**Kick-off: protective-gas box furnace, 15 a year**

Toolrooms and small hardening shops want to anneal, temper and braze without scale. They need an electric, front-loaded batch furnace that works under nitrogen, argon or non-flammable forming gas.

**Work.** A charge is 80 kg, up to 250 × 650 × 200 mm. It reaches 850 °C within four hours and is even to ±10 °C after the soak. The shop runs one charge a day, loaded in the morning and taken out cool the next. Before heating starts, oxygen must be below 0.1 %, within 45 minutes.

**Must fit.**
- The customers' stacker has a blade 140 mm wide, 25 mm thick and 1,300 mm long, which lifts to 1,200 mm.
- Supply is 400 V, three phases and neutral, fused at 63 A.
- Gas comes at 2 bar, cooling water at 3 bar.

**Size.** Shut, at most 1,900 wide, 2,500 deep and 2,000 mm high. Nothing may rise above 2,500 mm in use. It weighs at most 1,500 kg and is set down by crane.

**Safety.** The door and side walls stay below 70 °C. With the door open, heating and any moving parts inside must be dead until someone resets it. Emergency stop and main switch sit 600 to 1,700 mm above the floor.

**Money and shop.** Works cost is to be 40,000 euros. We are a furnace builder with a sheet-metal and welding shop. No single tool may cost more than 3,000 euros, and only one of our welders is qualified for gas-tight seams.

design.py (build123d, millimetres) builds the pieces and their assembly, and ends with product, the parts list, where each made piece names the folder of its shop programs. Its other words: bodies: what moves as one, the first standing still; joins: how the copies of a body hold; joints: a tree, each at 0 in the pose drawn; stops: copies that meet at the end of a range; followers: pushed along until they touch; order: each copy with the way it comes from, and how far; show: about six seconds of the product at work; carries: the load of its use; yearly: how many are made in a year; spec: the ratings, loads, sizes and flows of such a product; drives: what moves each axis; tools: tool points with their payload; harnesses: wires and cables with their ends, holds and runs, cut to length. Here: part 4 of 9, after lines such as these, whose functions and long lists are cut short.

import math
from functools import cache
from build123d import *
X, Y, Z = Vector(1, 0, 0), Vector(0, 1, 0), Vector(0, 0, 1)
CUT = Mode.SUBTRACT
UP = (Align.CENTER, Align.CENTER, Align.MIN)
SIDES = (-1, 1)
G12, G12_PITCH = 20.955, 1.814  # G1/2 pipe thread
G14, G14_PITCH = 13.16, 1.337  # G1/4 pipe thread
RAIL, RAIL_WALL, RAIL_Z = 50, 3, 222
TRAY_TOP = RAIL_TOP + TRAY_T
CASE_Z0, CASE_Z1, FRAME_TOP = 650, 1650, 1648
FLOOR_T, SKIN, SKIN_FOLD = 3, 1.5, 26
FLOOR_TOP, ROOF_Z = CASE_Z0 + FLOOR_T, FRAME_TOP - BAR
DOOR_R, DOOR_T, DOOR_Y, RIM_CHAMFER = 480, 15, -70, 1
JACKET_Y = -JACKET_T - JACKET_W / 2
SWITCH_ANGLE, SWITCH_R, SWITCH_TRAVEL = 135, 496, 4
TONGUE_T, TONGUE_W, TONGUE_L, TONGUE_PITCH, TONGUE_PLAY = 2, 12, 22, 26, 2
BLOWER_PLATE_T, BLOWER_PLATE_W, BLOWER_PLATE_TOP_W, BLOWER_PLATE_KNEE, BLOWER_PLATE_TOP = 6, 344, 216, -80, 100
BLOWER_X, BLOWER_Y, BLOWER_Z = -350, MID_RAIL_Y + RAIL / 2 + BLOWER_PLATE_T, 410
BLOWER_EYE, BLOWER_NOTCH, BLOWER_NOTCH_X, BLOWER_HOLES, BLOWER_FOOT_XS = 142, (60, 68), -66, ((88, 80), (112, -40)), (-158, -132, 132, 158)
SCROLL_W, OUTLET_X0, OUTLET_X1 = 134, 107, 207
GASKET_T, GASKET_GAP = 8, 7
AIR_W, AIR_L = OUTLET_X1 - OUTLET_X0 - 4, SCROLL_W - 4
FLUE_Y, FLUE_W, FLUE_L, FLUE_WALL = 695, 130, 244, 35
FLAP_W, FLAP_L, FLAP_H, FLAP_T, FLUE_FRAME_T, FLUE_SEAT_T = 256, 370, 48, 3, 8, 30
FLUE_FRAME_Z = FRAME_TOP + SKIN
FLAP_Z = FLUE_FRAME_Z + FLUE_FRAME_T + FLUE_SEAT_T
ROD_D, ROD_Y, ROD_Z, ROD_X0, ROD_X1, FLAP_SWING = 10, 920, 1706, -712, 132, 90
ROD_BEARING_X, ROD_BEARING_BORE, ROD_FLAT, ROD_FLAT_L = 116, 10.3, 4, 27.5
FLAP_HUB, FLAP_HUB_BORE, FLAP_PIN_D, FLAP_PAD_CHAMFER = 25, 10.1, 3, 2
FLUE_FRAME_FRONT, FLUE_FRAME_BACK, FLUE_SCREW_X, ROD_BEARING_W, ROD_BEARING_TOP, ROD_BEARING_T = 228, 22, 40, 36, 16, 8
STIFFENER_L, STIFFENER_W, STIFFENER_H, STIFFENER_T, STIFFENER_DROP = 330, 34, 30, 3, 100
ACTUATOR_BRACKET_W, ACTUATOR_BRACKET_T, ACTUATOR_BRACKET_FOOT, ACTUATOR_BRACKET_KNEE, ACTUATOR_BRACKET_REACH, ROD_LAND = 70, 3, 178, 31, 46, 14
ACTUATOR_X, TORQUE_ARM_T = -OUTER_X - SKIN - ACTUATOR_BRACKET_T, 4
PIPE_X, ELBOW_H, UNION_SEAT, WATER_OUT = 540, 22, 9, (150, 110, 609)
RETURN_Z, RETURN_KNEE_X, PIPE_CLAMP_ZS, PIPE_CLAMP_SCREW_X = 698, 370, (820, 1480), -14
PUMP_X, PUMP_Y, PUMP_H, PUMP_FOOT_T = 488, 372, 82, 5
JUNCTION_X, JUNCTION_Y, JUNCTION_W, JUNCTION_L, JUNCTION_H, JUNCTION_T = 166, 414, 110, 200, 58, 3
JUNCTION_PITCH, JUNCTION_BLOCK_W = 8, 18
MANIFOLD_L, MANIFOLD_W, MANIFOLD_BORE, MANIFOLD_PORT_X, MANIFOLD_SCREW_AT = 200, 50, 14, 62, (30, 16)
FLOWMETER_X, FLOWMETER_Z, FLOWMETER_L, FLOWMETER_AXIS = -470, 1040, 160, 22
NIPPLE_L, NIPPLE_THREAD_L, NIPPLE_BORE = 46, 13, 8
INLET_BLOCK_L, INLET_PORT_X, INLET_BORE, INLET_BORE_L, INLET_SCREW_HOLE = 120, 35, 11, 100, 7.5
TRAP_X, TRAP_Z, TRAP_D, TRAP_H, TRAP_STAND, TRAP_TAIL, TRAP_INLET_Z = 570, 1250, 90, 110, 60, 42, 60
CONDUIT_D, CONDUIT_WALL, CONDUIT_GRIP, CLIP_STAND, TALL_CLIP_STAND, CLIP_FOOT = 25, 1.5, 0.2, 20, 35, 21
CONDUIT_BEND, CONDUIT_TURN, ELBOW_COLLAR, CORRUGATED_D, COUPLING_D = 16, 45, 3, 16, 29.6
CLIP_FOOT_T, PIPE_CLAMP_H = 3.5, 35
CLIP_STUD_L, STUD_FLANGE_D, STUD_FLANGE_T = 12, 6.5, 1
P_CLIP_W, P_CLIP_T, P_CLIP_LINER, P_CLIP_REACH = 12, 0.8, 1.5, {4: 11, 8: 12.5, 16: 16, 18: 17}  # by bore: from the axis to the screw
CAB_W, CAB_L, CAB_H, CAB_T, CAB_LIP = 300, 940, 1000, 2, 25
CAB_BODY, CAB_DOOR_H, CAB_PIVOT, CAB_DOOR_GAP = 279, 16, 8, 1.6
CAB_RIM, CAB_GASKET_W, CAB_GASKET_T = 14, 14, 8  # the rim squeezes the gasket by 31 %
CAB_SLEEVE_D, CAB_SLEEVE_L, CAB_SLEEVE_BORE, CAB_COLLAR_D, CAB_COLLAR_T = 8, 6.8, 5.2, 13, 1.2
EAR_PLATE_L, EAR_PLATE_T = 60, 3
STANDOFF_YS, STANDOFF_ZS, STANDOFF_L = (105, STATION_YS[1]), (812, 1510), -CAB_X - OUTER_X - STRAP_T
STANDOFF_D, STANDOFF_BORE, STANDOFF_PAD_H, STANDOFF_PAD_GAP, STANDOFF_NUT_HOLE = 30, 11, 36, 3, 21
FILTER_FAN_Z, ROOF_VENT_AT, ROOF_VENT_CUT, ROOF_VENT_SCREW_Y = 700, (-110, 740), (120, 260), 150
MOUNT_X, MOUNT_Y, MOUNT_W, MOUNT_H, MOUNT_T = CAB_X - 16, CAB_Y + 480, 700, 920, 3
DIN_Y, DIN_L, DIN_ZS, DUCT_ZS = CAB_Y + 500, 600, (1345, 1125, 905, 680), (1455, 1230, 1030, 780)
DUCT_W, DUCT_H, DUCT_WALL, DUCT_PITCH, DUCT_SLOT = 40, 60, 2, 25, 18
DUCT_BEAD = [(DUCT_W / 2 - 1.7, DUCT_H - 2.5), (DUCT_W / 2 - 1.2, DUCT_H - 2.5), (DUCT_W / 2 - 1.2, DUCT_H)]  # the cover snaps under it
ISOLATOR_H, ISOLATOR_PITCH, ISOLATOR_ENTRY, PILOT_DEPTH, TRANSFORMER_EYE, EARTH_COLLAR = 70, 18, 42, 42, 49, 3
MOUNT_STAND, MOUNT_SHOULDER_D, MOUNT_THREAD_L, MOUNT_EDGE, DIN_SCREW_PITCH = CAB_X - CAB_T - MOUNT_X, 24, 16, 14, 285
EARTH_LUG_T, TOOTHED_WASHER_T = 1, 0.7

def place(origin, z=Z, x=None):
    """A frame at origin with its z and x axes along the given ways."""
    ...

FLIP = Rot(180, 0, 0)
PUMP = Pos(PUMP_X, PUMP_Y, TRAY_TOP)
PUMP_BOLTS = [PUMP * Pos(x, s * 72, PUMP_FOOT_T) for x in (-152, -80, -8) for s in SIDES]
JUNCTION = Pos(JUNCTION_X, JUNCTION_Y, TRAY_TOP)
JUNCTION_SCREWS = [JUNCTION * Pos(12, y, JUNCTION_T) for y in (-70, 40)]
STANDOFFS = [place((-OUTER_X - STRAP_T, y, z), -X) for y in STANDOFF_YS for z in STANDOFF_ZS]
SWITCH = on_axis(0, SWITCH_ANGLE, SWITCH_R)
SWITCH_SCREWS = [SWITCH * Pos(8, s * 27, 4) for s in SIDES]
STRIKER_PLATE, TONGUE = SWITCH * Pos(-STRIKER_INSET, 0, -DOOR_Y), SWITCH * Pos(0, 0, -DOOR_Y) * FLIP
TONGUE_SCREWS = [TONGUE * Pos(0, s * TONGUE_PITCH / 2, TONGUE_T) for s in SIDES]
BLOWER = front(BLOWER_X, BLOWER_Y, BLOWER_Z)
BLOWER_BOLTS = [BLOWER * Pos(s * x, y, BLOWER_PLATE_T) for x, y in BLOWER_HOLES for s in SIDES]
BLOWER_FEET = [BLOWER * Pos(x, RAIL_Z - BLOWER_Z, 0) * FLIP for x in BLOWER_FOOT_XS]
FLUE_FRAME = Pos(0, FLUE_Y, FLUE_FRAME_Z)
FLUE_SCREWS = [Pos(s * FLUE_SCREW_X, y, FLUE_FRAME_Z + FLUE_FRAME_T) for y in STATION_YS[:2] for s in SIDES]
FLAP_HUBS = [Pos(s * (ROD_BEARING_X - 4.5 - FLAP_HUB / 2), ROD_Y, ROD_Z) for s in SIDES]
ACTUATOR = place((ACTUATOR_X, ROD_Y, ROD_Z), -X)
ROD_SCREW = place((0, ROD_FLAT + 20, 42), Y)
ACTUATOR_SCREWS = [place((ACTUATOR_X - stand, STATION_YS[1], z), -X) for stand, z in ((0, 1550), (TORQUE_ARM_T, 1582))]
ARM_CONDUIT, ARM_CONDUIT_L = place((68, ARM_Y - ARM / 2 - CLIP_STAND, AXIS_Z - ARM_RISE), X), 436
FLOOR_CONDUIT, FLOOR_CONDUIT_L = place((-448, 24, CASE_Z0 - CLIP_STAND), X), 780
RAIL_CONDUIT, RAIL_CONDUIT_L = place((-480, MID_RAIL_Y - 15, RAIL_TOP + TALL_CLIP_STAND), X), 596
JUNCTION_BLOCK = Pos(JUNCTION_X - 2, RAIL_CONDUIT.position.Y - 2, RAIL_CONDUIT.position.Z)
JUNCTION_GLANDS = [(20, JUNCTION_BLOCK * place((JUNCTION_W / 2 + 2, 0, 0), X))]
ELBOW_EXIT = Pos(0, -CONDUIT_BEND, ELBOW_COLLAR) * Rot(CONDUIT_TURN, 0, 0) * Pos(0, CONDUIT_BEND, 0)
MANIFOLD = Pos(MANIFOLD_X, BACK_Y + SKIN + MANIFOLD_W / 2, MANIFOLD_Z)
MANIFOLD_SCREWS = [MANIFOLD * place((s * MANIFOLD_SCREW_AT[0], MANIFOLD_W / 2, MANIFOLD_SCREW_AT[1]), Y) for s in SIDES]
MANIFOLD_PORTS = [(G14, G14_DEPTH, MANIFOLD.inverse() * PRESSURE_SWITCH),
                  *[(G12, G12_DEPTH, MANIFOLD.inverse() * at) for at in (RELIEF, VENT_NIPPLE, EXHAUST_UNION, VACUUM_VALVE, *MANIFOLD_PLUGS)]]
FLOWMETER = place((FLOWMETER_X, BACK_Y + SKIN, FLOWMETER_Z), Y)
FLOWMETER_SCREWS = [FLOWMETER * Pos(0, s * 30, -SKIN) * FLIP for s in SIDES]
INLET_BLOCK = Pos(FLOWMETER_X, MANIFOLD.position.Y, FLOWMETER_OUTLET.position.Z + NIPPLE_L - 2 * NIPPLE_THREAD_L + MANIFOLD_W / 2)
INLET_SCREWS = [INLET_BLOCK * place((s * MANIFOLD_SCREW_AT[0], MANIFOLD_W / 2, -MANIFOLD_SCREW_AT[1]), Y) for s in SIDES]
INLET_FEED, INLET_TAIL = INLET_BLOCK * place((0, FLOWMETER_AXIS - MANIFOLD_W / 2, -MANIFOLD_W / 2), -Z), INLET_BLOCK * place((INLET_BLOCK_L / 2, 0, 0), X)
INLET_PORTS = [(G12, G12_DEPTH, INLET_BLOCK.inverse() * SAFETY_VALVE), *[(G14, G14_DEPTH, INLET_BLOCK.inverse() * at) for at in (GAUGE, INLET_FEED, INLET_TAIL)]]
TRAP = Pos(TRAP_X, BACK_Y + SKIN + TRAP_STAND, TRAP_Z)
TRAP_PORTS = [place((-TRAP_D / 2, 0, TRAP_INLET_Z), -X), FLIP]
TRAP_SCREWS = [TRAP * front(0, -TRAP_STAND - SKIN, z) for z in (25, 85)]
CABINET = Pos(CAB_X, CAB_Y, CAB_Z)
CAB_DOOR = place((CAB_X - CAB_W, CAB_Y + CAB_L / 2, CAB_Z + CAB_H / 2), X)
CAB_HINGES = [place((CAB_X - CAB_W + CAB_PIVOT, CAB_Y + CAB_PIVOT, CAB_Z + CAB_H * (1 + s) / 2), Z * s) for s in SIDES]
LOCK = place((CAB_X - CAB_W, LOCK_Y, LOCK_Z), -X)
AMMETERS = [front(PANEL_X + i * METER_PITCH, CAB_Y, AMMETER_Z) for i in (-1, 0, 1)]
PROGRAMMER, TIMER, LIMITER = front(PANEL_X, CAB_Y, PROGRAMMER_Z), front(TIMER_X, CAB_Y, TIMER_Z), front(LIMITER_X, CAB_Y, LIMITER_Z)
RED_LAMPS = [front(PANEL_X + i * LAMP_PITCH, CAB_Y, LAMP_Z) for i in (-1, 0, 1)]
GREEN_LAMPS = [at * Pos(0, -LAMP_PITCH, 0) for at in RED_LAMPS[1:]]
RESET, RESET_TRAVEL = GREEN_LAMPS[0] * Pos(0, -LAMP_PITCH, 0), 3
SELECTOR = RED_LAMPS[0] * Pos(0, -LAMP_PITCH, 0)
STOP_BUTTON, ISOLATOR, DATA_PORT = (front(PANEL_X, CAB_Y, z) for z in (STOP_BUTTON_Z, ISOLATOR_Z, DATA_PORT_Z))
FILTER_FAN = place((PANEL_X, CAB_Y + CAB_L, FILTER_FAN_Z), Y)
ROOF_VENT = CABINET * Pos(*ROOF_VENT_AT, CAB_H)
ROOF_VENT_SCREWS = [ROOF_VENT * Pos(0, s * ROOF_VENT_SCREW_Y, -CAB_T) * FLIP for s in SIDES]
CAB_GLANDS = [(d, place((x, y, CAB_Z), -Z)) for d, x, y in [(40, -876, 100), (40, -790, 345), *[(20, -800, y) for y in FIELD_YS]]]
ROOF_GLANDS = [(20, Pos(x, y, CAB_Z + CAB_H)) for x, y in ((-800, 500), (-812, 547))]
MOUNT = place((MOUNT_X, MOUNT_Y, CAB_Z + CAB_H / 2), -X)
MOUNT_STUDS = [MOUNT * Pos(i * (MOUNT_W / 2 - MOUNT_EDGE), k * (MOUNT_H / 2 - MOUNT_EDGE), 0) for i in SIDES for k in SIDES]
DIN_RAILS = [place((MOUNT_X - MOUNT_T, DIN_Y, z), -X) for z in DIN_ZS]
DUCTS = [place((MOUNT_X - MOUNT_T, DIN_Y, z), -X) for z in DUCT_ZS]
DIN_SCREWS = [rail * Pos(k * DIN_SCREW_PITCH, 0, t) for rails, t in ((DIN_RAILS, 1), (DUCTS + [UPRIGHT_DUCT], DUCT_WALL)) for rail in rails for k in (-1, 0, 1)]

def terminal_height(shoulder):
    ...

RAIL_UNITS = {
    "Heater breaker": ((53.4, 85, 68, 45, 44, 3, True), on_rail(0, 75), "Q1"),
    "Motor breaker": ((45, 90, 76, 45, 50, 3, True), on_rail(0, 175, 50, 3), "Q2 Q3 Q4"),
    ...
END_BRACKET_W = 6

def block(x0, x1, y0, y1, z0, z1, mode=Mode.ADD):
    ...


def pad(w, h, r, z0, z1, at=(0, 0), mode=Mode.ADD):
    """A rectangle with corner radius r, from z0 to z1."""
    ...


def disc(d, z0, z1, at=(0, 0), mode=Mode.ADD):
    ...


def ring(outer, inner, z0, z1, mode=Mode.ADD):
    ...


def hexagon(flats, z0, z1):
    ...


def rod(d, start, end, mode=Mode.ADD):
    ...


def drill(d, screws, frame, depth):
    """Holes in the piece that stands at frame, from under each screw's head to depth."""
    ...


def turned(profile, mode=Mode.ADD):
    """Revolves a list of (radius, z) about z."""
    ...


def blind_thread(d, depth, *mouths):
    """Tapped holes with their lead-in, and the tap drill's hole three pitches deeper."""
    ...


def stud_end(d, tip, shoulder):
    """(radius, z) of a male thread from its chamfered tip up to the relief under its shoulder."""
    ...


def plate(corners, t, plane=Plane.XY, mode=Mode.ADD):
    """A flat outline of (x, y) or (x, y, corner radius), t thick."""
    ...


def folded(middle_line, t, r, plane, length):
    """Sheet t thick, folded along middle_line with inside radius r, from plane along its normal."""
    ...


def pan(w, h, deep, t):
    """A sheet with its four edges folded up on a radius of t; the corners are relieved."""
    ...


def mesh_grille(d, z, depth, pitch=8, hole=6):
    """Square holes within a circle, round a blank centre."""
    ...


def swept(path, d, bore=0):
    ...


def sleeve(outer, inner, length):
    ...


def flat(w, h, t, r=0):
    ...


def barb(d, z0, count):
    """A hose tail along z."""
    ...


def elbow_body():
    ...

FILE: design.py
def make_water_inlet():
    with BuildPart() as coupling:  # G1/2 port
        turned([(6, -28), (8, -28), (8, 0), (12, 0), (15, 14), (15, 46), (14, 48), (G12 / 2, 48), (G12 / 2, 32), (6, 32)])
    return coupling.part


@cache
def make_hose_ferrule():
    return sleeve(25.4, 24, 16)


def pipe_clamp_half(z0, z1):
    with BuildPart() as half:
        pad(32, 28, 3, z0, z1, (-6, 0))
        rod(12, (0, -15, -JACKET_Y), (0, 15, -JACKET_Y), CUT)
        disc(6.5, z0, z1, (PIPE_CLAMP_SCREW_X, 0), CUT)
    return half.part


@cache
def make_pipe_clamp_base():
    return pipe_clamp_half(0, -JACKET_Y - 0.5)


@cache
def make_pipe_clamp_cap():
    return pipe_clamp_half(-JACKET_Y + 0.5, PIPE_CLAMP_H)


# Cooling air

OUTLET_TOP = CASE_Z0 - GASKET_GAP - BLOWER_Z


def make_blower_scroll():
    with BuildPart() as scroll:
        for wall, mode in ((0, Mode.ADD), (2, CUT)):
            with BuildSketch(Plane.XY.offset(-wall)):
                with BuildLine():
                    tongue, left, right = (OUTLET_X0 + wall, 150 - 2 * wall), (wall - 193, 0), (OUTLET_X1 - wall, 0)
                    ThreePointArc(tongue, (0, 188 - wall), left)
                    ThreePointArc(left, (7, wall - 200), right)
                    Polyline(right, (right[0], OUTLET_TOP), (tongue[0], OUTLET_TOP), tongue)
                make_face()
            extrude(amount=2 * wall - SCROLL_W, dir=Z, mode=mode)
            if not wall:
                block(OUTLET_X0 - 15, OUTLET_X1 + 15, OUTLET_TOP - 3, OUTLET_TOP, -SCROLL_W - 15, 15)  # outlet flange
        for bolt in BLOWER_BOLTS:
            disc(16, -12, 0, tuple((BLOWER.inverse() * bolt).position)[:2])
        drill(8, BLOWER_BOLTS, BLOWER, 20)
        disc(16, -2, 0, mode=CUT)
        with BuildSketch(Plane.XY.offset(-SCROLL_W)):
            for r in range(84, 20, -12):
                Circle(r)
                Circle(r - 9, mode=CUT)
            with PolarLocations(0, 2, 45, 180):
                Rectangle(180, 5, mode=CUT)
        extrude(amount=2, mode=CUT)  # inlet guard
    return scroll.part

def make_blower_motor():
    with BuildPart() as motor:
        disc(138, 80, 142)
        fillet(motor.edges().group_by(Axis.Z)[-1], 12)
        with BuildSketch():
            Circle(60)
            with PolarLocations(62, 24):
                Rectangle(12, 3)
        extrude(amount=80)
        mesh_grille(108, 138, 4)
        disc(6, 138, 142, mode=CUT)
        disc(14.2, 0, 120, mode=CUT)
        block(-92, -55, -32, 32, 12, 76)  # terminal box
    return motor.part


def make_blower_wheel():
    with BuildPart() as wheel:
        disc(14, -45, 118)
        disc(40, -45, -16)
        disc(300, -18, -16)
        ring(300, 180, -122, -120)
        with BuildSketch(Plane.XY.offset(-120)):
            with PolarLocations(120, 12):
                Rectangle(66, 1.5, rotation=40)
        extrude(amount=102)
    return wheel.part


def make_blower_plate():
    foot, side, top = RAIL_Z - RAIL / 2 + 2 * RAIL_WALL - BLOWER_Z, BLOWER_PLATE_W / 2, BLOWER_PLATE_TOP_W / 2
    half = [(side, foot, 5), (side, BLOWER_PLATE_KNEE, 20), (top, BLOWER_PLATE_TOP, 20)]
    with BuildPart() as mount:
        plate(half + [(-x, y, r) for x, y, r in reversed(half)], BLOWER_PLATE_T)
        Hole(BLOWER_EYE / 2)
        pad(*BLOWER_NOTCH, 5, 0, BLOWER_PLATE_T, (BLOWER_NOTCH_X, 0), CUT)  # lets the terminal box through
        drill(9, BLOWER_BOLTS, BLOWER, 8)
        drill(7, BLOWER_FEET, BLOWER, 8)
    return mount.part


def make_blower_stiffener():
    leg, web = (STIFFENER_W - STIFFENER_T) / 2, STIFFENER_H - STIFFENER_T / 2
    with BuildPart() as channel:
        folded([(-leg, 0), (-leg, web), (leg, web), (leg, 0)], STIFFENER_T, STIFFENER_T, Plane.YZ.offset(-STIFFENER_L / 2), STIFFENER_L)
    return channel.part


def make_blower_gasket():
    with BuildPart() as gasket:
        pad(AIR_W + 24, AIR_L + 24, 8, 0, GASKET_T)
        pad(AIR_W + 4, AIR_L + 4, 5, 0, GASKET_T, mode=CUT)
    return gasket.part


def make_flue_frame():
    with BuildPart() as frame:
        back = ROD_Y - FLUE_Y + FLUE_FRAME_BACK
        plate([(-FLAP_W / 2, -FLUE_FRAME_FRONT, 4), (FLAP_W / 2, -FLUE_FRAME_FRONT, 4), (FLAP_W / 2, back, 4), (-FLAP_W / 2, back, 4)], FLUE_FRAME_T)
        pad(FLUE_W + 2 * FLUE_WALL + 1, FLUE_L + 2 * FLUE_WALL + 1, 4, 0, FLUE_FRAME_T, mode=CUT)
        drill(8, FLUE_SCREWS, FLUE_FRAME, 10)
    return frame.part


def flue_ring(w, length, t):
    with BuildPart() as lining:
        pad(w, length, 5, 0, t)
        pad(FLUE_W, FLUE_L, 20, 0, t, mode=CUT)
    return lining.part


def make_flue_sleeve():
    return flue_ring(FLUE_W + 2 * FLUE_WALL, FLUE_L + 2 * FLUE_WALL, FLAP_Z - FLUE_SEAT_T - ROOF_Z)


def make_flue_seat():
    return flue_ring(FLAP_W, FLAP_L, FLUE_SEAT_T)


@cache
def make_rod_bearing():
    foot, side = FLUE_FRAME_Z + FLUE_FRAME_T - ROD_Z, ROD_BEARING_W / 2
    with BuildPart() as bearing:
        plate([(-side, foot), (side, foot), (side, ROD_BEARING_TOP, 12), (-side, ROD_BEARING_TOP, 12)], ROD_BEARING_T, Plane.XY.offset(-ROD_BEARING_T / 2))
        Hole(ROD_BEARING_BORE / 2)
    return bearing.part


def make_flap_pan():
    with BuildPart() as lid:
        pan(FLAP_W, FLAP_L, FLAP_H - 1, FLAP_T)
    return lid.part


def make_flap_pad():
    with BuildPart() as lining:
        pad(FLAP_W - 2 * FLAP_T - 0.4, FLAP_L - 2 * FLAP_T - 0.4, 3, 0, FLAP_H - FLAP_T)
        chamfer(lining.edges().group_by(Axis.Z)[-1], FLAP_PAD_CHAMFER)
    return lining.part


@cache
def make_flap_hub():
    with BuildPart() as hub:
        block(-FLAP_HUB / 2, FLAP_HUB / 2, FLUE_Y + FLAP_L / 2 - ROD_Y, ROD_LAND, -FLAP_HUB / 2, FLAP_HUB / 2)
        rod(FLAP_HUB_BORE, -X * FLAP_HUB, X * FLAP_HUB, CUT)
        Hole(FLAP_PIN_D / 2)
    return hub.part


def make_flap_rod():
    with BuildPart() as shaft:
        rod(ROD_D, (ROD_X0, 0, 0), (ROD_X1, 0, 0))
        with Locations(*[(hub.position.X, 0) for hub in FLAP_HUBS]):
            Hole(FLAP_PIN_D / 2)
        block(ROD_X0, ROD_X0 + ROD_FLAT_L, -ROD_D, ROD_D, ROD_FLAT, ROD_D, CUT)  # flat for the actuator's screw
    return shaft.part


def make_actuator_bracket():
    t, w, knee, reach = ACTUATOR_BRACKET_T, ACTUATOR_BRACKET_W, -ACTUATOR_BRACKET_KNEE, -ACTUATOR_BRACKET_REACH
    with BuildPart() as bracket:
        folded([(-ACTUATOR_BRACKET_FOOT, -t / 2), (knee, -t / 2), (knee, reach), (ROD_LAND, reach)], t, t, Plane.YZ.offset(-w / 2), w)
        Hole(ROD_D / 2 + 0.25)
        drill(7, ACTUATOR_SCREWS, ACTUATOR, 8)
    return bracket.part


def make_actuator_case():
    with BuildPart() as case:
        plate([(-44, -104, 6), (44, -104, 6), (44, 28, 40), (-44, 28, 40)], 22, Plane.XY.offset(12))
        pad(88, 76, 6, 34, 48, (0, -66))
        block(-5, 35, -104, -90, 0, 12)
        block(-5, 35, -134, -90, 0, TORQUE_ARM_T)
        rod(16, (-22, -104, 32), (-22, -126, 32))  # cable entry
        disc(26.2, 12, 34, mode=CUT)
        drill(6.6, ACTUATOR_SCREWS[1:], ACTUATOR, 5)
    return case.part


def make_actuator_cover():
    with BuildPart() as cover:
        pad(88, 76, 6, 48, 56, (0, -66))
        fillet(cover.edges().group_by(Axis.Z)[-1], 3)
    return cover.part


def make_actuator_clamp():
    with BuildPart() as clamp:
        disc(26, 12, 35)
        pad(48, 42, 12, 34.5, 50)
        Hole(ROD_D / 2)
        drill(6, [ROD_SCREW], Location(), 22)
    return clamp.part


def make_actuator_pointer():
    return sleeve(34, ROD_D + 0.2, 10)


# Vacuum and gas

PUMP_PLATE = Location((-120, 0, PUMP_H), (48, 0, 0))


def make_pump_motor():
    with BuildPart() as motor:
        rod(138, (-254, 0, PUMP_H), (-190, 0, PUMP_H))  # fan cowl
        fillet(motor.edges().group_by(Axis.X)[0], 18)
        rod(132, (-190, 0, PUMP_H), (-16, 0, PUMP_H))
        rod(142, (-16, 0, PUMP_H), (0, 0, PUMP_H))
        block(-225, -10, -52, 52, 0, 45)
        pad(190, 168, 8, 0, PUMP_FOOT_T, (-75, 0))
        with Locations(PUMP_PLATE * Pos(0, 0, 62)):
            Box(92, 44, 12)
        drill(7, PUMP_BOLTS, PUMP, PUMP_FOOT_T)
        rod(16.2, (-232, 0, PUMP_H), (0, 0, PUMP_H), CUT)
    return motor.part


def make_pump_plate():
    return flat(84, 38, 0.8, 3)


PUMP_INLET = Vector(58, 0, 178)


def make_pump_housing():
    with BuildPart() as housing:
        block(0, 76, -55, 55, 36, 130)
        fillet(housing.edges().filter_by(Axis.X), 12)
        fillet(housing.edges().group_by(Axis.X)[-1], 6)
        rod(22, (76, 0, 62), (80, 0, 62))  # oil sight glass
        disc(20, 130, 138, (25, 25))  # exhaust filter cap
        rod(52, (0, 0, PUMP_H - 3), (52, 0, PUMP_H - 3), CUT)
        disc(10, PUMP_H, 130, (PUMP_INLET.X, 0), CUT)
        rod(8, (40, 0, PUMP_H + 10), (PUMP_INLET.X, 0, PUMP_H + 10), CUT)
    return housing.part


def make_pump_inlet():
    with BuildPart() as inlet:
        turned([(4, 0), (10, 0), (10, 6), (7, 8), (7, 12), (12, 16), (12, 24), (6.5, 28), (6.5, 48), (4, 48)])
    return inlet.part


def make_pump_rotor():
    with BuildPart() as rotor:
        rod(16, (-230, 0, 0), (2, 0, 0))
        rod(45, (1, 0, 0), (51, 0, 0))
        for s in SIDES:
            with Locations((26, s * 18, 0)):
                Box(50, 14, 4, mode=CUT)  # vane slots
    return rotor.part


UNION_L, UNION_BORE, EXHAUST_ELBOW_L, RELIEF_H, PRESSURE_SWITCH_ENTRY = 32, 12, 46, 84, (0, -14, 43)


def cone_union(length):
    """A spigot along z, with the nut that draws the metal hose's cone on to it."""
    with BuildPart(mode=Mode.PRIVATE) as union:
        disc(20, 0, length)
        hexagon(24, length - 18, length - 2)
    return union.part


def make_exhaust_elbow():
    with BuildPart() as elbow:
        elbow_body()
        with Locations(place((0, 0, ELBOW_H), X)):
            add(cone_union(EXHAUST_ELBOW_L))
        disc(14, -12, ELBOW_H + 8, mode=CUT)
        rod(UNION_BORE, (0, 0, ELBOW_H), (EXHAUST_ELBOW_L, 0, ELBOW_H), CUT)
    return elbow.part


def make_exhaust_union():
    with BuildPart() as union:
        disc(G12, -12, 0)
        hexagon(26, 0, 8)
        add(cone_union(UNION_L))
        Hole(UNION_BORE / 2)
    return union.part


def make_manifold():
    with BuildPart() as manifold:
        Box(MANIFOLD_L, MANIFOLD_W, MANIFOLD_W)
        rod(MANIFOLD_BORE, -X * MANIFOLD_L, X * MANIFOLD_L, CUT)
        drill(6.6, MANIFOLD_SCREWS, MANIFOLD, MANIFOLD_W)
        for d, depth, mouth in MANIFOLD_PORTS:  # G1/4 and G1/2 ports
            blind_thread(d, depth, mouth)
    return manifold.part


INLET_DRILLINGS = [(INLET_BORE, INLET_BORE_L, INLET_BLOCK.inverse() * INLET_TAIL), (NIPPLE_BORE, MANIFOLD_W / 2, INLET_BLOCK.inverse() * INLET_FEED)]


def make_inlet_block():
    """Carries safety valve and gauge on the clean gas, with no valve between them and the retort"""
    with BuildPart() as inlet:
        Box(INLET_BLOCK_L, MANIFOLD_W, MANIFOLD_W)
        for d, depth, mouth in INLET_DRILLINGS:
            drill(d, [mouth], Location(), depth)
            with Locations(mouth * Pos(0, 0, -depth) * FLIP):
                Cone(d / 2, 0, 0.3 * d, align=UP, mode=CUT)
        drill(INLET_SCREW_HOLE, INLET_SCREWS, INLET_BLOCK, MANIFOLD_W)
        for d, depth, mouth in INLET_PORTS:  # G1/4 and G1/2 ports
            blind_thread(d, depth, mouth)
    return inlet.part


def make_vent_nipple():
    with BuildPart() as nipple:
        disc(G12, -12, 20)
        hexagon(26, 0, 8)
        Hole(7)
    return nipple.part


def poppet_valve():
    turned([(0, -12), (G12 / 2, -12), (G12 / 2, 10), (24, 16), (24, 62), (20, 66), (0, 66)])
    hexagon(27, 0, 10)
    disc(14, -12, 30, mode=CUT)


def make_relief_valve():
    """The working outlet; the site's vent line goes into its port."""
    with BuildPart() as valve:
        poppet_valve()
        hexagon(27, 66, RELIEF_H)
        disc(14, 38, RELIEF_H, mode=CUT)
        disc(G12, RELIEF_H - 16, RELIEF_H, mode=CUT)  # G1/2 port
    return valve.part


def make_safety_valve():
    """Opens only if exhaust or lance is blocked."""
    with BuildPart() as valve:
        poppet_valve()
        for way in (X, Y):
            rod(12, way * -25 + Z * 44, way * 25 + Z * 44, CUT)
    return valve.part


def make_pressure_switch():
    with BuildPart() as switch:
        disc(G14, -11, 0)
        hexagon(17, 0, 10)
        disc(50, 10, 30)  # diaphragm
        pad(28, 28, 3, 30, 56)  # plug, form A
        disc(4, -11, 12, mode=CUT)
    return switch.part


def solenoid_valve(thread, size):
    disc(thread, -11, 0)
    pad(size, size, 4, 0, 54)
    block(-16, 16, size / 2, size / 2 + 42, 8, 46)  # coil
    block(16, 44, size / 2 + 8, size / 2 + 36, 13, 41)  # plug, form A


def make_vacuum_valve():
    with BuildPart() as valve:
        solenoid_valve(G12, 34)
        barb(13, 54, 5)
        Hole(4)
    return valve.part


def make_vacuum_trap():
    """Keeps scale, dust and condensate from the pump: the gas passes inward through the element"""
    with BuildPart(mode=Mode.PRIVATE) as tail:
        disc(20, -2, TRAP_TAIL - 30)
        barb(13, TRAP_TAIL - 30, 5)
    with BuildPart() as can:
        disc(TRAP_D, 0, TRAP_H)
        fillet(can.edges().group_by(Axis.Z)[0], 8)
        block(-10, 10, -TRAP_STAND, 0, 14, TRAP_H - 14)  # foot
        with Locations(*TRAP_PORTS):
            add(tail.part)
        ring(TRAP_D - 6, 28, 4, TRAP_H, CUT)
        disc(28, 20, TRAP_H, mode=CUT)  # leaves the element's spigot
        drill(8, [at * Pos(0, 0, TRAP_TAIL) for at in TRAP_PORTS], Location(), TRAP_TAIL + 20)
        drill(5, TRAP_SCREWS, TRAP, 13)
    return can.part


def make_trap_element():
    with BuildPart() as element:
        with BuildSketch(Plane.XY.offset(4)):
            Circle(24)
            with PolarLocations(27, 30):
                Rectangle(10, 2)  # pleats
            Circle(14, mode=CUT)
        extrude(amount=TRAP_H - 4)
    return element.part


def make_trap_lid():
    with BuildPart() as lid:
        disc(TRAP_D + 8, TRAP_H - 12, TRAP_H + 5)
        fillet(lid.edges().group_by(Axis.Z)[-1], 4)
        hexagon(24, TRAP_H + 5, TRAP_H + 15)
        disc(TRAP_D, TRAP_H - 12, TRAP_H, mode=CUT)
    return lid.part


def make_shutoff_valve():
    """Lets in all gas; it is shut for pumping down, with the door open and without current"""
    with BuildPart() as valve:
        solenoid_valve(G14, 26)
        Hole(2)
        disc(G14, 40, 54, mode=CUT)  # G1/4 port
    return valve.part


def make_gas_valve():
    """Follows the shut-off valve: open, it passes the purge flow; shut, the holding flow"""
    with BuildPart() as valve:
        add(make_shutoff_valve())
        rod(12, (-13, 0, 27), (-27, 0, 27))  # needle of the bypass
    return valve.part


FLOWMETER_PORTS = [[(0, s * (FLOWMETER_L / 2 - depth), FLOWMETER_AXIS) for depth in (0, NIPPLE_THREAD_L)] for s in SIDES]


def make_flowmeter():
    with BuildPart() as meter:
        pad(32, FLOWMETER_L, 3, 0, 40)
        disc(18, 40, 62, (0, -56))  # needle valve
        rod(8, *[mouth for mouth, floor in FLOWMETER_PORTS], CUT)
        for port in FLOWMETER_PORTS:
            rod(G14, *port, CUT)
        drill(5, FLOWMETER_SCREWS, FLOWMETER, 13)
        with Locations((0, 12, 40)):
            with GridLocations(1, 9, 1, 11):
                Box(10, 0.8, 0.8, mode=CUT)  # scale
    return meter.part


def make_lance_tail():
    with BuildPart() as tail:
        hexagon(19, -14, 6)
        barb(10, 6, 4)
        disc(12, -14, 0, mode=CUT)
        disc(7, 0, 30, mode=CUT)
    return tail.part


# Conduits and junction box

def make_arm_conduit():
    return sleeve(CONDUIT_D, CONDUIT_D - 2 * CONDUIT_WALL, ARM_CONDUIT_L)


def make_floor_conduit():
    return sleeve(CONDUIT_D, CONDUIT_D - 2 * CONDUIT_WALL, FLOOR_CONDUIT_L)


def make_rail_conduit():
    return sleeve(CONDUIT_D, CONDUIT_D - 2 * CONDUIT_WALL, RAIL_CONDUIT_L)


def conduit_socket(collar):
    """Grips the end of a rigid conduit, which stops at z = 0."""
    mouth, grip, side, bore = (CONDUIT_D + CONDUIT_GRIP) / 2, (CONDUIT_D - CONDUIT_GRIP) / 2, COUPLING_D / 2, CORRUGATED_D / 2
    turned([(mouth, -20), (side, -20), (side, collar - 4), (bore + 4, collar), (bore, collar), (bore, 0), (grip, 0), (grip, -17)])


@cache
def make_conduit_adapter():
    with BuildPart() as adapter:
        conduit_socket(14)
    return adapter.part


def make_conduit_elbow():
    with BuildPart() as elbow:
        conduit_socket(ELBOW_COLLAR)
        with BuildLine() as path:
            TangentArc(Z * ELBOW_COLLAR, ELBOW_EXIT.position, tangent=Z)
            Line(ELBOW_EXIT.position, (ELBOW_EXIT * Pos(0, 0, 14)).position)
        swept(path.wire(), CORRUGATED_D + 6, CORRUGATED_D)
    return elbow.part


def conduit_clip(stand):
    with BuildPart() as clip:
        pad(16, CLIP_FOOT + 19, 3, 0, CLIP_FOOT_T, (0, (CLIP_FOOT - 5) / 2))
        block(-8, 8, -9, 9, 0, stand)
        rod(CONDUIT_D + 7, (-8, 0, stand), (8, 0, stand))
        rod(CONDUIT_D, (-8, 0, stand), (8, 0, stand), CUT)
        disc(5.3, 0, CLIP_FOOT_T, (0, CLIP_FOOT), CUT)
        disc(STUD_FLANGE_D + 1, 0, STUD_FLANGE_T + 0.3, (0, CLIP_FOOT), CUT)
    return clip.part


@cache
def make_clip_stud():
    with BuildPart() as stud:  # ISO 13918 PT, M5
        disc(5, 0, CLIP_STUD_L)
        chamfer(stud.edges().group_by(Axis.Z)[-1], 0.5)
        disc(STUD_FLANGE_D, 0, STUD_FLANGE_T)
    return stud.part


@cache
def make_conduit_clip():
    return conduit_clip(CLIP_STAND)


@cache
def make_tall_conduit_clip():
    return conduit_clip(TALL_CLIP_STAND)


@cache
def make_tie_mount():
    with BuildPart() as mount:
        pad(26, 26, 2, 0, 2)
        pad(14, 8, 1, 2, 6)
        block(-3, 3, -5, 5, 2, 4, CUT)
    return mount.part


@cache
def p_clip(bore):
    """A lined band round a cable that runs along x; the origin lies under its screw."""
    reach, loop = P_CLIP_REACH[bore], bore / 2 + P_CLIP_LINER + P_CLIP_T
    with BuildPart() as clip:
        plate([(-P_CLIP_W / 2, reach), (-P_CLIP_W / 2, -6, 4.8), (P_CLIP_W / 2, -6, 4.8), (P_CLIP_W / 2, reach)], 2 * P_CLIP_T)
        Hole(2.65)
        rod(2 * loop, (-P_CLIP_W / 2 - 1, reach, loop), (P_CLIP_W / 2 + 1, reach, loop))
        rod(bore, (-P_CLIP_W, reach, loop), (P_CLIP_W, reach, loop), CUT)
    return clip.part


def make_junction_box():
    entry = (JUNCTION.inverse() * RAIL_CONDUIT).position
    with BuildPart() as box:
        pad(JUNCTION_W, JUNCTION_L, 6, 0, JUNCTION_H)
        pad(JUNCTION_W + 1.2, 60, 0, JUNCTION_H - 3, JUNCTION_H - 1)  # beads that the lid snaps over
        pad(JUNCTION_W - 2 * JUNCTION_T, JUNCTION_L - 2 * JUNCTION_T, 3, JUNCTION_T, JUNCTION_H, mode=CUT)
        rod(CONDUIT_D + 0.4, entry, (0, entry.Y, entry.Z), CUT)
        drill(20.4, [at for d, at in JUNCTION_GLANDS], JUNCTION, JUNCTION_T)
        drill(5.5, JUNCTION_SCREWS, JUNCTION, JUNCTION_T)
    return box.part


def make_junction_block():
    with BuildPart() as terminals:
        pad(JUNCTION_BLOCK_W, 3 * JUNCTION_PITCH + 2, 1, TRAY_TOP + JUNCTION_T - JUNCTION_BLOCK.position.Z, 12)
        with GridLocations(JUNCTION_BLOCK_W, JUNCTION_PITCH, 2, 3):
            Box(14, 4.5, 4.5, mode=CUT)
        with Locations((0, 0, 12)):
            with GridLocations(JUNCTION_BLOCK_W / 2, JUNCTION_PITCH, 2, 3):
                Cylinder(2.7, 8, mode=CUT)  # clamping screws, sunk
                Box(5, 0.8, 10, mode=CUT)
    return terminals.part


def make_junction_lid():
    with BuildPart() as lid:
        pad(JUNCTION_W + 4, JUNCTION_L + 4, 8, -6, 12)
        fillet(lid.edges().group_by(Axis.Z)[-1], 7)
        pad(JUNCTION_W - 2 * JUNCTION_T, JUNCTION_L - 2 * JUNCTION_T, 3, 0, 12 - JUNCTION_T, mode=CUT)
        pad(JUNCTION_W + 0.2, JUNCTION_L + 0.2, 6, -6, 0, mode=CUT)
        pad(JUNCTION_W + 1.4, 62, 0, -3, 0, mode=CUT)
    return lid.part


SWITCH_ENTRY, PLUNGER_TOP = place((22, 0, 28), X), -DOOR_Y - TONGUE_L


def make_door_switch():
    with BuildPart() as switch:
        pad(30, 40, 3, 0, 50, (7, 0))
        pad(16, 36, 3, 50, 62)  # head
        pad(22, 66, 4, 0, 4, (8, 0))
        disc(8.2, PLUNGER_TOP - 20, PLUNGER_TOP + SWITCH_TRAVEL, mode=CUT)
        with BuildSketch(Plane.XY.offset(PLUNGER_TOP + SWITCH_TRAVEL)) as slot:
            Rectangle(TONGUE_T + 2 * TONGUE_PLAY, TONGUE_W + 2 * TONGUE_PLAY)
        extrude(slot.sketch, amount=10, taper=-10, mode=CUT)  # only the tongue reaches the plunger
        pad(TONGUE_T + 2 * TONGUE_PLAY, TONGUE_W + 2 * TONGUE_PLAY, 0, PLUNGER_TOP - 2, PLUNGER_TOP + SWITCH_TRAVEL, mode=CUT)
        drill(5.3, SWITCH_SCREWS, SWITCH, 4)
    return switch.part


def make_switch_lid():
    with BuildPart() as lid:
        pad(13, 40, 3, 50, 58, (15.5, 0))
        fillet(lid.edges().group_by(Axis.Z)[-1], 2)
    return lid.part


def make_switch_gland():
    with BuildPart() as gland:
        disc(22, 0, 24)
        fillet(gland.edges().group_by(Axis.Z)[-1], 2.5)
        hexagon(24, 0, 6)
    return gland.part


def make_switch_plunger():
    with BuildPart() as plunger:
        disc(8, PLUNGER_TOP - 18, PLUNGER_TOP)
        fillet(plunger.edges().group_by(Axis.Z)[-1], 2)
    return plunger.part


def make_switch_tongue():
    """As it is drawn out, it forces both contacts open by a cam above the plunger"""
    with BuildPart() as tongue:
        pad(TONGUE_T, TONGUE_W, 0, 0, TONGUE_L)
        chamfer(tongue.edges().filter_by(Axis.X).group_by(Axis.Z)[-1], 2)
        block(-TONGUE_T, TONGUE_T, -3, 3, TONGUE_L - 10, TONGUE_L - 4, CUT)
        pad(14, TONGUE_PITCH + 12, 2, 0, TONGUE_T)
        drill(5.3, TONGUE_SCREWS, TONGUE, TONGUE_T)
    return tongue.part


# Control cabinet

CUTOUT = {48: 45, 72: 68, 96: 92, 192: 186}  # IEC 61554 fronts and their cut-outs
INSTRUMENTS = [(at, 48, 48) for at in AMMETERS] + [(PROGRAMMER, 192, 96), (TIMER, 72, 72), (LIMITER, 48, 96)]


LIP_X, RIM_X, RIM_AT, LIP_FLAT = CAB_T / 2 - CAB_BODY, -CAB_BODY - CAB_RIM, CAB_LIP - CAB_T / 2, CAB_LIP - 2 * CAB_T


def make_cabinet_wrapper():
    near, far, rim_start = CAB_T / 2, CAB_L - CAB_T / 2, CAB_LIP - CAB_T
    walls = [(LIP_X, near), (-near, near), (-near, far), (LIP_X, far)]
    with BuildPart() as wrapper:
        folded([(RIM_X, RIM_AT), (LIP_X, RIM_AT), *walls, (LIP_X, CAB_L - RIM_AT), (RIM_X, CAB_L - RIM_AT)], CAB_T, CAB_T, Plane.XY.offset(CAB_T), CAB_H - 2 * CAB_T)
        for z in (0, CAB_H - rim_start):
            block(RIM_X, LIP_X + CAB_T, LIP_FLAT, CAB_L - LIP_FLAT, z, z + rim_start, CUT)  # the rims end at those of floor and roof
        for at, w, h in INSTRUMENTS:
            with Locations(CABINET.inverse() * at):
                Box(CUTOUT[w], CUTOUT[h], 3 * CAB_T, mode=CUT)
        with Locations(CABINET.inverse() * FILTER_FAN):
            Box(CABINET_FAN_FILTER_CUT, CABINET_FAN_FILTER_CUT, 3 * CAB_T, mode=CUT)
        drill(22.5, [*RED_LAMPS, *GREEN_LAMPS, RESET, SELECTOR, STOP_BUTTON, DATA_PORT], CABINET, 3)  # IEC 60947 22 holes
        drill(ROTARY_CAM_SWITCH_CENTRE, [ISOLATOR], CABINET, 3)
        drill(4.5, [ISOLATOR * at for at in GridLocations(ROTARY_CAM_SWITCH_E, ROTARY_CAM_SWITCH_E, 2, 2).local_locations], CABINET, 3)
        drill(11, [at * FLIP for at in STANDOFFS], CABINET, 75)
    return wrapper.part


def cabinet_end(s):
    """Floor (s = 1) or roof (s = -1) of the cabinet, with its lip, its rim and the ear that the door turns on."""
    root = 2 * CAB_T + 1 - CAB_BODY
    folded([(RIM_X, s * RIM_AT), (LIP_X, s * RIM_AT), (LIP_X, s * CAB_T / 2), (root, s * CAB_T / 2)], CAB_T, CAB_T,
           Plane.XZ.offset(LIP_FLAT + 0.5 - CAB_L), CAB_L - 2 * LIP_FLAT - 1)
    for y in (0, CAB_L - CAB_LIP - 0.5):
        block(RIM_X, root, y, y + CAB_LIP + 0.5, *sorted((s * LIP_FLAT, s * CAB_LIP)), CUT)  # the rim fits between those of the wrapper
    plate([(0, 0, 4), (0, CAB_L, 4), (-CAB_BODY, CAB_L, 4), (-CAB_BODY, CAB_L - LIP_FLAT + 1.5), (root, CAB_L - LIP_FLAT + 1.5), (root, LIP_FLAT - 1.5),
           (-CAB_BODY, LIP_FLAT - 1.5), (-CAB_W, 17, 5), (-CAB_W, 0, 5)], CAB_T, Plane.XY.offset(min(0, s * CAB_T)))
    disc(CAB_SLEEVE_D + 0.3, -CAB_T, CAB_T, (CAB_PIVOT - CAB_W, CAB_PIVOT), CUT)


def make_cabinet_floor():
    with BuildPart() as floor:
        cabinet_end(1)
        for d, at in CAB_GLANDS:
            drill(d + 0.4, [at], CABINET, 3)
    return floor.part


def make_cabinet_roof():
    frame = CABINET * Pos(0, 0, CAB_H)
    with BuildPart() as roof:
        cabinet_end(-1)
        with Locations(frame.inverse() * ROOF_VENT):
            Box(*ROOF_VENT_CUT, 3 * CAB_T, mode=CUT)
        drill(5.5, ROOF_VENT_SCREWS, frame, 3)
        drill(20.4, [at for d, at in ROOF_GLANDS], frame, 3)
    return roof.part


@cache
def make_ear_plate():
    """Doubles an ear that the cabinet's door turns on"""
    with BuildPart() as doubler:
        pad(EAR_PLATE_L, 2 * CAB_PIVOT, 5, 0, EAR_PLATE_T, (EAR_PLATE_L / 2 - CAB_PIVOT, 0))
        Hole(CAB_SLEEVE_D / 2 + 0.5)
    return doubler.part


def make_roof_vent():
    with BuildPart() as vent:
        pad(200, 380, 12, 6, 14)
        fillet(vent.edges().group_by(Axis.Z)[-1], 6)
        pad(170, 340, 8, 0, 6)
        pad(*ROOF_VENT_CUT, 0, 0, 11, mode=CUT)
        with Locations((70, 0, 4)):
            with GridLocations(1, 50, 1, 5):
                Box(40, 42, 4, mode=CUT)
        drill(5, ROOF_VENT_SCREWS, ROOF_VENT, 13.5)
    return vent.part


def make_cabinet_door():
    with BuildPart() as door:
        pan(CAB_L, CAB_H - 2 * (CAB_T + CAB_DOOR_GAP), CAB_DOOR_H, SKIN)
        drill(CAB_SLEEVE_BORE, CAB_HINGES, CAB_DOOR, 8)
        drill(22.5, [LOCK], CAB_DOOR, 3)
    return door.part


def make_cabinet_gasket():
    with BuildPart() as gasket:
        for side, r, mode in ((CAB_GASKET_W, 8, Mode.ADD), (-CAB_GASKET_W, 4, CUT)):
            pad(CAB_L - 2 * RIM_AT + side, CAB_H - 2 * RIM_AT + side, r, 0, CAB_GASKET_T, mode=mode)
    return gasket.part


@cache
def make_door_pivot_sleeve():
    """Its screw clamps it to the cabinet's door, and it turns in the ear of the floor or roof."""
    with BuildPart() as bush:
        ring(CAB_SLEEVE_D, CAB_SLEEVE_BORE, 0, CAB_SLEEVE_L)
        ring(CAB_COLLAR_D, CAB_SLEEVE_BORE, CAB_SLEEVE_L, CAB_SLEEVE_L + CAB_COLLAR_T)
    return bush.part


@cache
def make_cabinet_standoff():
    return sleeve(STANDOFF_D, STANDOFF_BORE, STANDOFF_L)


@cache
def make_mount_stud():
    with BuildPart() as stud:
        turned([(0, -MOUNT_THREAD_L), *stud_end(8, -MOUNT_THREAD_L, 0), (MOUNT_SHOULDER_D / 2, 0), (MOUNT_SHOULDER_D / 2, MOUNT_STAND), (0, MOUNT_STAND)])
    return stud.part


def make_mounting_plate():
    with BuildPart() as mount:
        pad(MOUNT_W, MOUNT_H, 5, 0, MOUNT_T)
        drill(9, [at * FLIP for at in MOUNT_STUDS], MOUNT, MOUNT_T)
        drill(5, DIN_SCREWS, MOUNT, 8)
    return mount.part


def symmetric_bar(half, length):
    """A section along x from the (y, z) of its one half."""
    plate(half + [(-y, z) for y, z in reversed(half)], length, Plane.YZ.offset(-length / 2))

@cache
def make_din_rail():
    with BuildPart() as rail:  # EN 60715, 35 x 7.5
        symmetric_bar([(13.5, 0), (13.5, 6.5), (17.5, 6.5), (17.5, 7.5), (12.5, 7.5), (12.5, 1)], DIN_L)
        drill(5.5, DIN_SCREWS[:3], DIN_RAILS[0], 2)
    return rail.part


@cache
def wire_duct(length):
    side, inside = DUCT_W / 2, DUCT_W / 2 - DUCT_WALL
    with BuildPart() as duct:
        symmetric_bar([(side, 0), (side, DUCT_H - 4.5), (DUCT_BEAD[0][0], DUCT_H - 4.5), *DUCT_BEAD,
                       (inside - 1, DUCT_H), (inside - 1, DUCT_H - 6), (inside, DUCT_H - 7), (inside, DUCT_WALL)], length)
        with Locations((0, 0, 8)):
            with GridLocations(DUCT_PITCH, 1, length // DUCT_PITCH - 1, 1):
                Box(DUCT_SLOT, DUCT_W, DUCT_H, align=UP, mode=CUT)
        drill(5.5, DIN_SCREWS[12:15], DUCTS[0], DUCT_WALL)
    return duct.part


@cache
def duct_cover(length):
    side = DUCT_W / 2
    with BuildPart() as cover:
        symmetric_bar([(side, DUCT_H + 1.5), (side, DUCT_H - 4), (side - 1, DUCT_H - 4), *DUCT_BEAD], length)
    return cover.part


@cache
def make_earth_stud():
    with BuildPart() as stud:
        disc(16, 0, EARTH_COLLAR)
        disc(6, EARTH_COLLAR, 15)
        chamfer(stud.edges().group_by(Axis.Z)[-1], 0.5)
    return stud.part


@cache
def make_earth_nut():
    flats, _, height = HEXAGON[6]
    with BuildPart() as nut:  # M6 with a captive toothed washer, DIN 6797 A
        hex_head(flats, height)
        with BuildSketch() as teeth:
            Circle(5.5)
            with PolarLocations(5.5, 8, 10):
                Rectangle(2.2, 1.8, mode=CUT)
        extrude(teeth.sketch, amount=-TOOTHED_WASHER_T)
        Hole(3)
    return nut.part


def rail_foot(w):
    """The hooks that snap over an EN 60715 rail."""
    pad(w, 32, 0, 0, 5.5, mode=CUT)
    pad(w, 35.2, 0, 4.3, 5.5, mode=CUT)


@cache
def make_end_bracket():
    """Keeps a strip of terminals from sliding along its rail"""
    with BuildPart() as bracket:
        symmetric_bar([(22, 0), (22, 22), (14, 34)], END_BRACKET_W)
        rail_foot(END_BRACKET_W)
        with Locations((0, 0, 34)):
            Cylinder(2.2, 16, mode=CUT)  # clamping screw, sunk
            Box(0.8, 4, 18, mode=CUT)
    return bracket.part


@cache
def din_device(w, h, depth, nose, shoulder, poles=1, toggle=False):
    """A device on a 35 mm rail that runs along x, with its terminals at +y and -y."""
    with BuildPart() as device:
        pad(w, h, 0, 0, shoulder + 5.5)
        pad(w, nose, 0, 0, depth + 5.5)
        if toggle:
            pad(w - 6, 8, 0, depth, depth + 14, (0, 5))
        rail_foot(w)
        with Locations((0, 0, terminal_height(shoulder))):
            with GridLocations(w / poles, h, poles, 2):
                Box(min(0.6 * w / poles, 10), 16, 8, mode=CUT)
    return device.part


@cache
def make_power_relay():
    size = RAIL_UNITS["Power relay"][0]
    with BuildPart() as relay:  # solid-state relay in its heat sink
        add(din_device(*size))
        with Locations((0, 0, 55)):
            with GridLocations(8, 1, 8, 1):
                Box(5.5, size[1], size[2], align=UP, mode=CUT)
    return relay.part


@cache
def make_current_transformer():
    with BuildPart() as transformer:
        add(din_device(*RAIL_UNITS["Current transformer"][0]))
        rod(21, (0, -20, TRANSFORMER_EYE), (0, 20, TRANSFORMER_EYE), CUT)
    return transformer.part


@cache
def instrument_case(w, h, depth, rows):
    with BuildPart() as case:
        pad(w, h, 1.5, 0, 6)
        pad(CUTOUT[w] - 0.4, CUTOUT[h] - 0.4, 0, -depth, 0)
        for poles, pitch, at in rows:
            with Locations((*at, -depth)):
                with GridLocations(pitch, 1, poles, 1):
                    Box(3.8, 5, 8, align=UP, mode=CUT)
    return case.part


@cache
def instrument_clamp(w, h):
    with BuildPart() as clamp:
        pad(CUTOUT[w] + 6, CUTOUT[h] + 6, 2, -CAB_T - 10, -CAB_T)
        pad(CUTOUT[w] - 0.4, CUTOUT[h] - 0.4, 0, -CAB_T - 10, -CAB_T, mode=CUT)
    return clamp.part


@cache
def make_ammeter_dial():
    with BuildPart() as dial:
        pad(42, 42, 1, 6, 7)
        with Locations((14, -14, 7)):
            with PolarLocations(29, 7, 90, 105):
                Box(5, 0.7, 0.8, mode=CUT)
    return dial.part


@cache
def make_ammeter_pointer():
    with BuildPart() as pointer:
        disc(8, 7, 8, (14, -14))
        block(-12, 14, -14.5, -13.5, 7, 7.6)
    return pointer.part


def make_programmer_face():
    with BuildPart() as face:
        pad(174, 78, 2, 6, 7)
        with Locations((-76, -23, 7), (-4, -23, 7)):
            Box(10, 24, 3, align=UP)
        with Locations((14, 0, 7)):
            Box(5, 66, 1, mode=CUT)  # bar of status lamps
    return face.part


def make_programmer_keys():
    with BuildPart() as keys:
        pad(48, 68, 1, 0, 0.4)
        with GridLocations(16, 13.5, 3, 5):
            Box(12, 10, 3, align=UP)
    return keys.part


@cache
def make_programmer_display():
    return flat(40, 14, 0.8, 1)


def make_timer_face():
    return flat(64, 64, 1, 1)


def make_timer_display():
    return flat(38, 40, 0.8, 1)


def make_timer_knob():
    return sleeve(14, 0, 9)


@cache
def make_limiter_display():
    return flat(34, 13, 0.8, 1)


def make_limiter_keys():
    with BuildPart() as keys:
        pad(32, 36, 1, 0, 0.6)
        with Locations((0, 0, 1)):
            with GridLocations(16, 18, 2, 2):
                Box(13, 15, 1)
    return keys.part


@cache
def make_label_plate():
    return flat(48, 18, 1, 2)


@cache
def make_legend_holder():
    with BuildPart() as holder:
        plate([(-15, -15, 14), (15, -15, 14), (15, 34, 4), (-15, 34, 4)], 1)
        Hole(11.15)
    return holder.part


@cache
def make_legend_insert():
    return flat(27, 16, 0.6, 2)


def make_stop_legend():
    return sleeve(86, 22.3, 1)


@cache
def make_pilot_body():
    with BuildPart() as body:  # 22 device
        disc(29, 0, 5)
        disc(22, -28, 0)
        pad(18, 11, 1, -PILOT_DEPTH, -28)  # terminals
    return body.part


@cache
def make_pilot_nut():
    with BuildPart() as nut:
        ring(29, 22, -5, 0)
        with PolarLocations(14.5, 8):
            Cylinder(1.2, 12, mode=CUT)
    return nut.part


@cache
def make_lamp_lens():
    with BuildPart() as lens:
        disc(24, 5, 13)
        fillet(lens.edges().group_by(Axis.Z)[-1], 5)
    return lens.part


@cache
def make_selector_body():
    with BuildPart() as body:
        add(make_pilot_body())
        disc(12.2, -10, 5, mode=CUT)
    return body.part


def make_selector_handle():
    with BuildPart() as handle:
        disc(12, -9, 6)
        disc(23, 5.2, 10)
        with BuildSketch(Plane.XY.offset(10)):
            SlotOverall(27, 7, rotation=135)
        extrude(amount=14)
    return handle.part


def make_reset_button():
    with BuildPart() as button:
        disc(24, 5 + RESET_TRAVEL, 14)
        fillet(button.edges().group_by(Axis.Z)[-1], 4)
        disc(12, RESET_TRAVEL - 9, 5 + RESET_TRAVEL)
    return button.part


def make_data_port():
    with BuildPart() as port:
        disc(32, 0, 16)
        fillet(port.edges().group_by(Axis.Z)[-1], 4)
        disc(22, -30, 0)
    return port.part


def make_lock_housing():
    with BuildPart() as housing:
        pad(30, 64, 5, 0, 5)
        disc(22, -16, 0)
        Hole(6.1)
    return housing.part


CAM_Z, CAM_L, CAM_W, CAM_T, CAM_RAMP = CAB_BODY - CAB_W - CAB_T, 40, 24, 4, (9, 3)


def make_lock_insert():
    with BuildPart() as insert:
        disc(12, CAM_Z, 5)
        pad(8, 3, 1, 5, 8)  # double bit
    return insert.part


def make_lock_cam():
    """Its ramps draw the door down on the gasket."""
    half, (run, rise) = CAM_W / 2, CAM_RAMP
    with BuildPart() as cam:
        plate([(-CAM_L, -half, 6), (half, -half, 10), (half, half, 10), (-CAM_L, half, 6)], CAM_T)
        for s in SIDES:
            plate([(s * (half - run), CAM_T), (s * half, CAM_T - rise), (s * half, CAM_T)][::s], CAM_L - half, Plane.YZ.offset(-CAM_L), CUT)
    return cam.part


GLAND_SIZES = {20: (25, 27, 8), 40: (53, 46, 22.5)}  # thread: spanner, height, cable


@cache
def cable_gland(d):
    flats, height, cable = GLAND_SIZES[d]
    with BuildPart() as gland:
        disc(flats - 2, 0, height)
        fillet(gland.edges().group_by(Axis.Z)[-1], flats / 5)
        hexagon(flats, 0, 0.24 * height)
        hexagon(flats, 0.4 * height, 0.72 * height)
        disc(d, -11, 0)
        Hole(cable / 2)
    return gland.part


@cache
def gland_nut(d):
    with BuildPart() as nut:
        hexagon(d + 8, -6, 0)
        Hole(d / 2)
    return nut.part


# Standard parts

HEXAGON = {5: (8, 3.5, 4.7), 6: (10, 4, 5.2), 8: (13, 5.3, 6.8), 10: (16, 6.4, 8.4), 12: (18, 7.5, 10.8), 16: (24, 10, 14.8), 24: (36, 15, 21.5)}  # flats, head, nut


def hex_head(flats, height):
    edge = 0.062 * flats
    with BuildSketch() as outline:
        RegularPolygon(flats / 2, 6, major_radius=False)
    with BuildSketch(Plane.XZ) as section:
        Polygon((0, 0), (flats / 2, 0), (0.58 * flats, edge), (0.58 * flats, height - edge), (flats / 2, height), (0, height), align=None)
    add(extrude(outline.sketch, amount=height, mode=Mode.PRIVATE) & revolve(section.sketch, axis=Axis.Z, mode=Mode.PRIVATE))


def shank(d, length):
    turned([(0, -length), (d / 2 - 0.6, -length), (d / 2, 0.6 - length), (d / 2, 0), (0, 0)])


@cache
def hex_bolt(d, length):
    with BuildPart() as bolt:  # ISO 4017
        hex_head(*HEXAGON[d][:2])
        shank(d, length)
    return bolt.part


@cache
def cap_screw(d, length):
    with BuildPart() as screw:  # ISO 4762
        disc({6: 10, 8: 13, 12: 18}[d], 0, d)
        chamfer(screw.edges().group_by(Axis.Z)[-1], d / 10)
        shank(d, length)
        with BuildSketch(Plane.XY.offset(d)):
            RegularPolygon({6: 5, 8: 6, 12: 10}[d] / 2, 6, major_radius=False)
        extrude(amount=-0.55 * d, mode=CUT)
    return screw.part


@cache
def button_screw(d, length):
    head, height = {5: (9.5, 2.75), 6: (10.5, 3.3)}[d]
    with BuildPart() as screw:  # ISO 7380
        with BuildSketch(Plane.XZ):
            with BuildLine():
                dome = ThreePointArc((head / 2, 0.15 * height), (0.39 * head, 0.65 * height), (0.22 * head, height))
                Polyline(dome @ 1, (0, height), (0, 0), (head / 2, 0), dome @ 0)
            make_face()
        revolve(axis=Axis.Z)
        shank(d, length)
        with BuildSketch(Plane.XY.offset(height)):
            RegularPolygon((d - 2.2) / 2, 6, major_radius=False)
        extrude(amount=-0.6 * height, mode=CUT)
    return screw.part
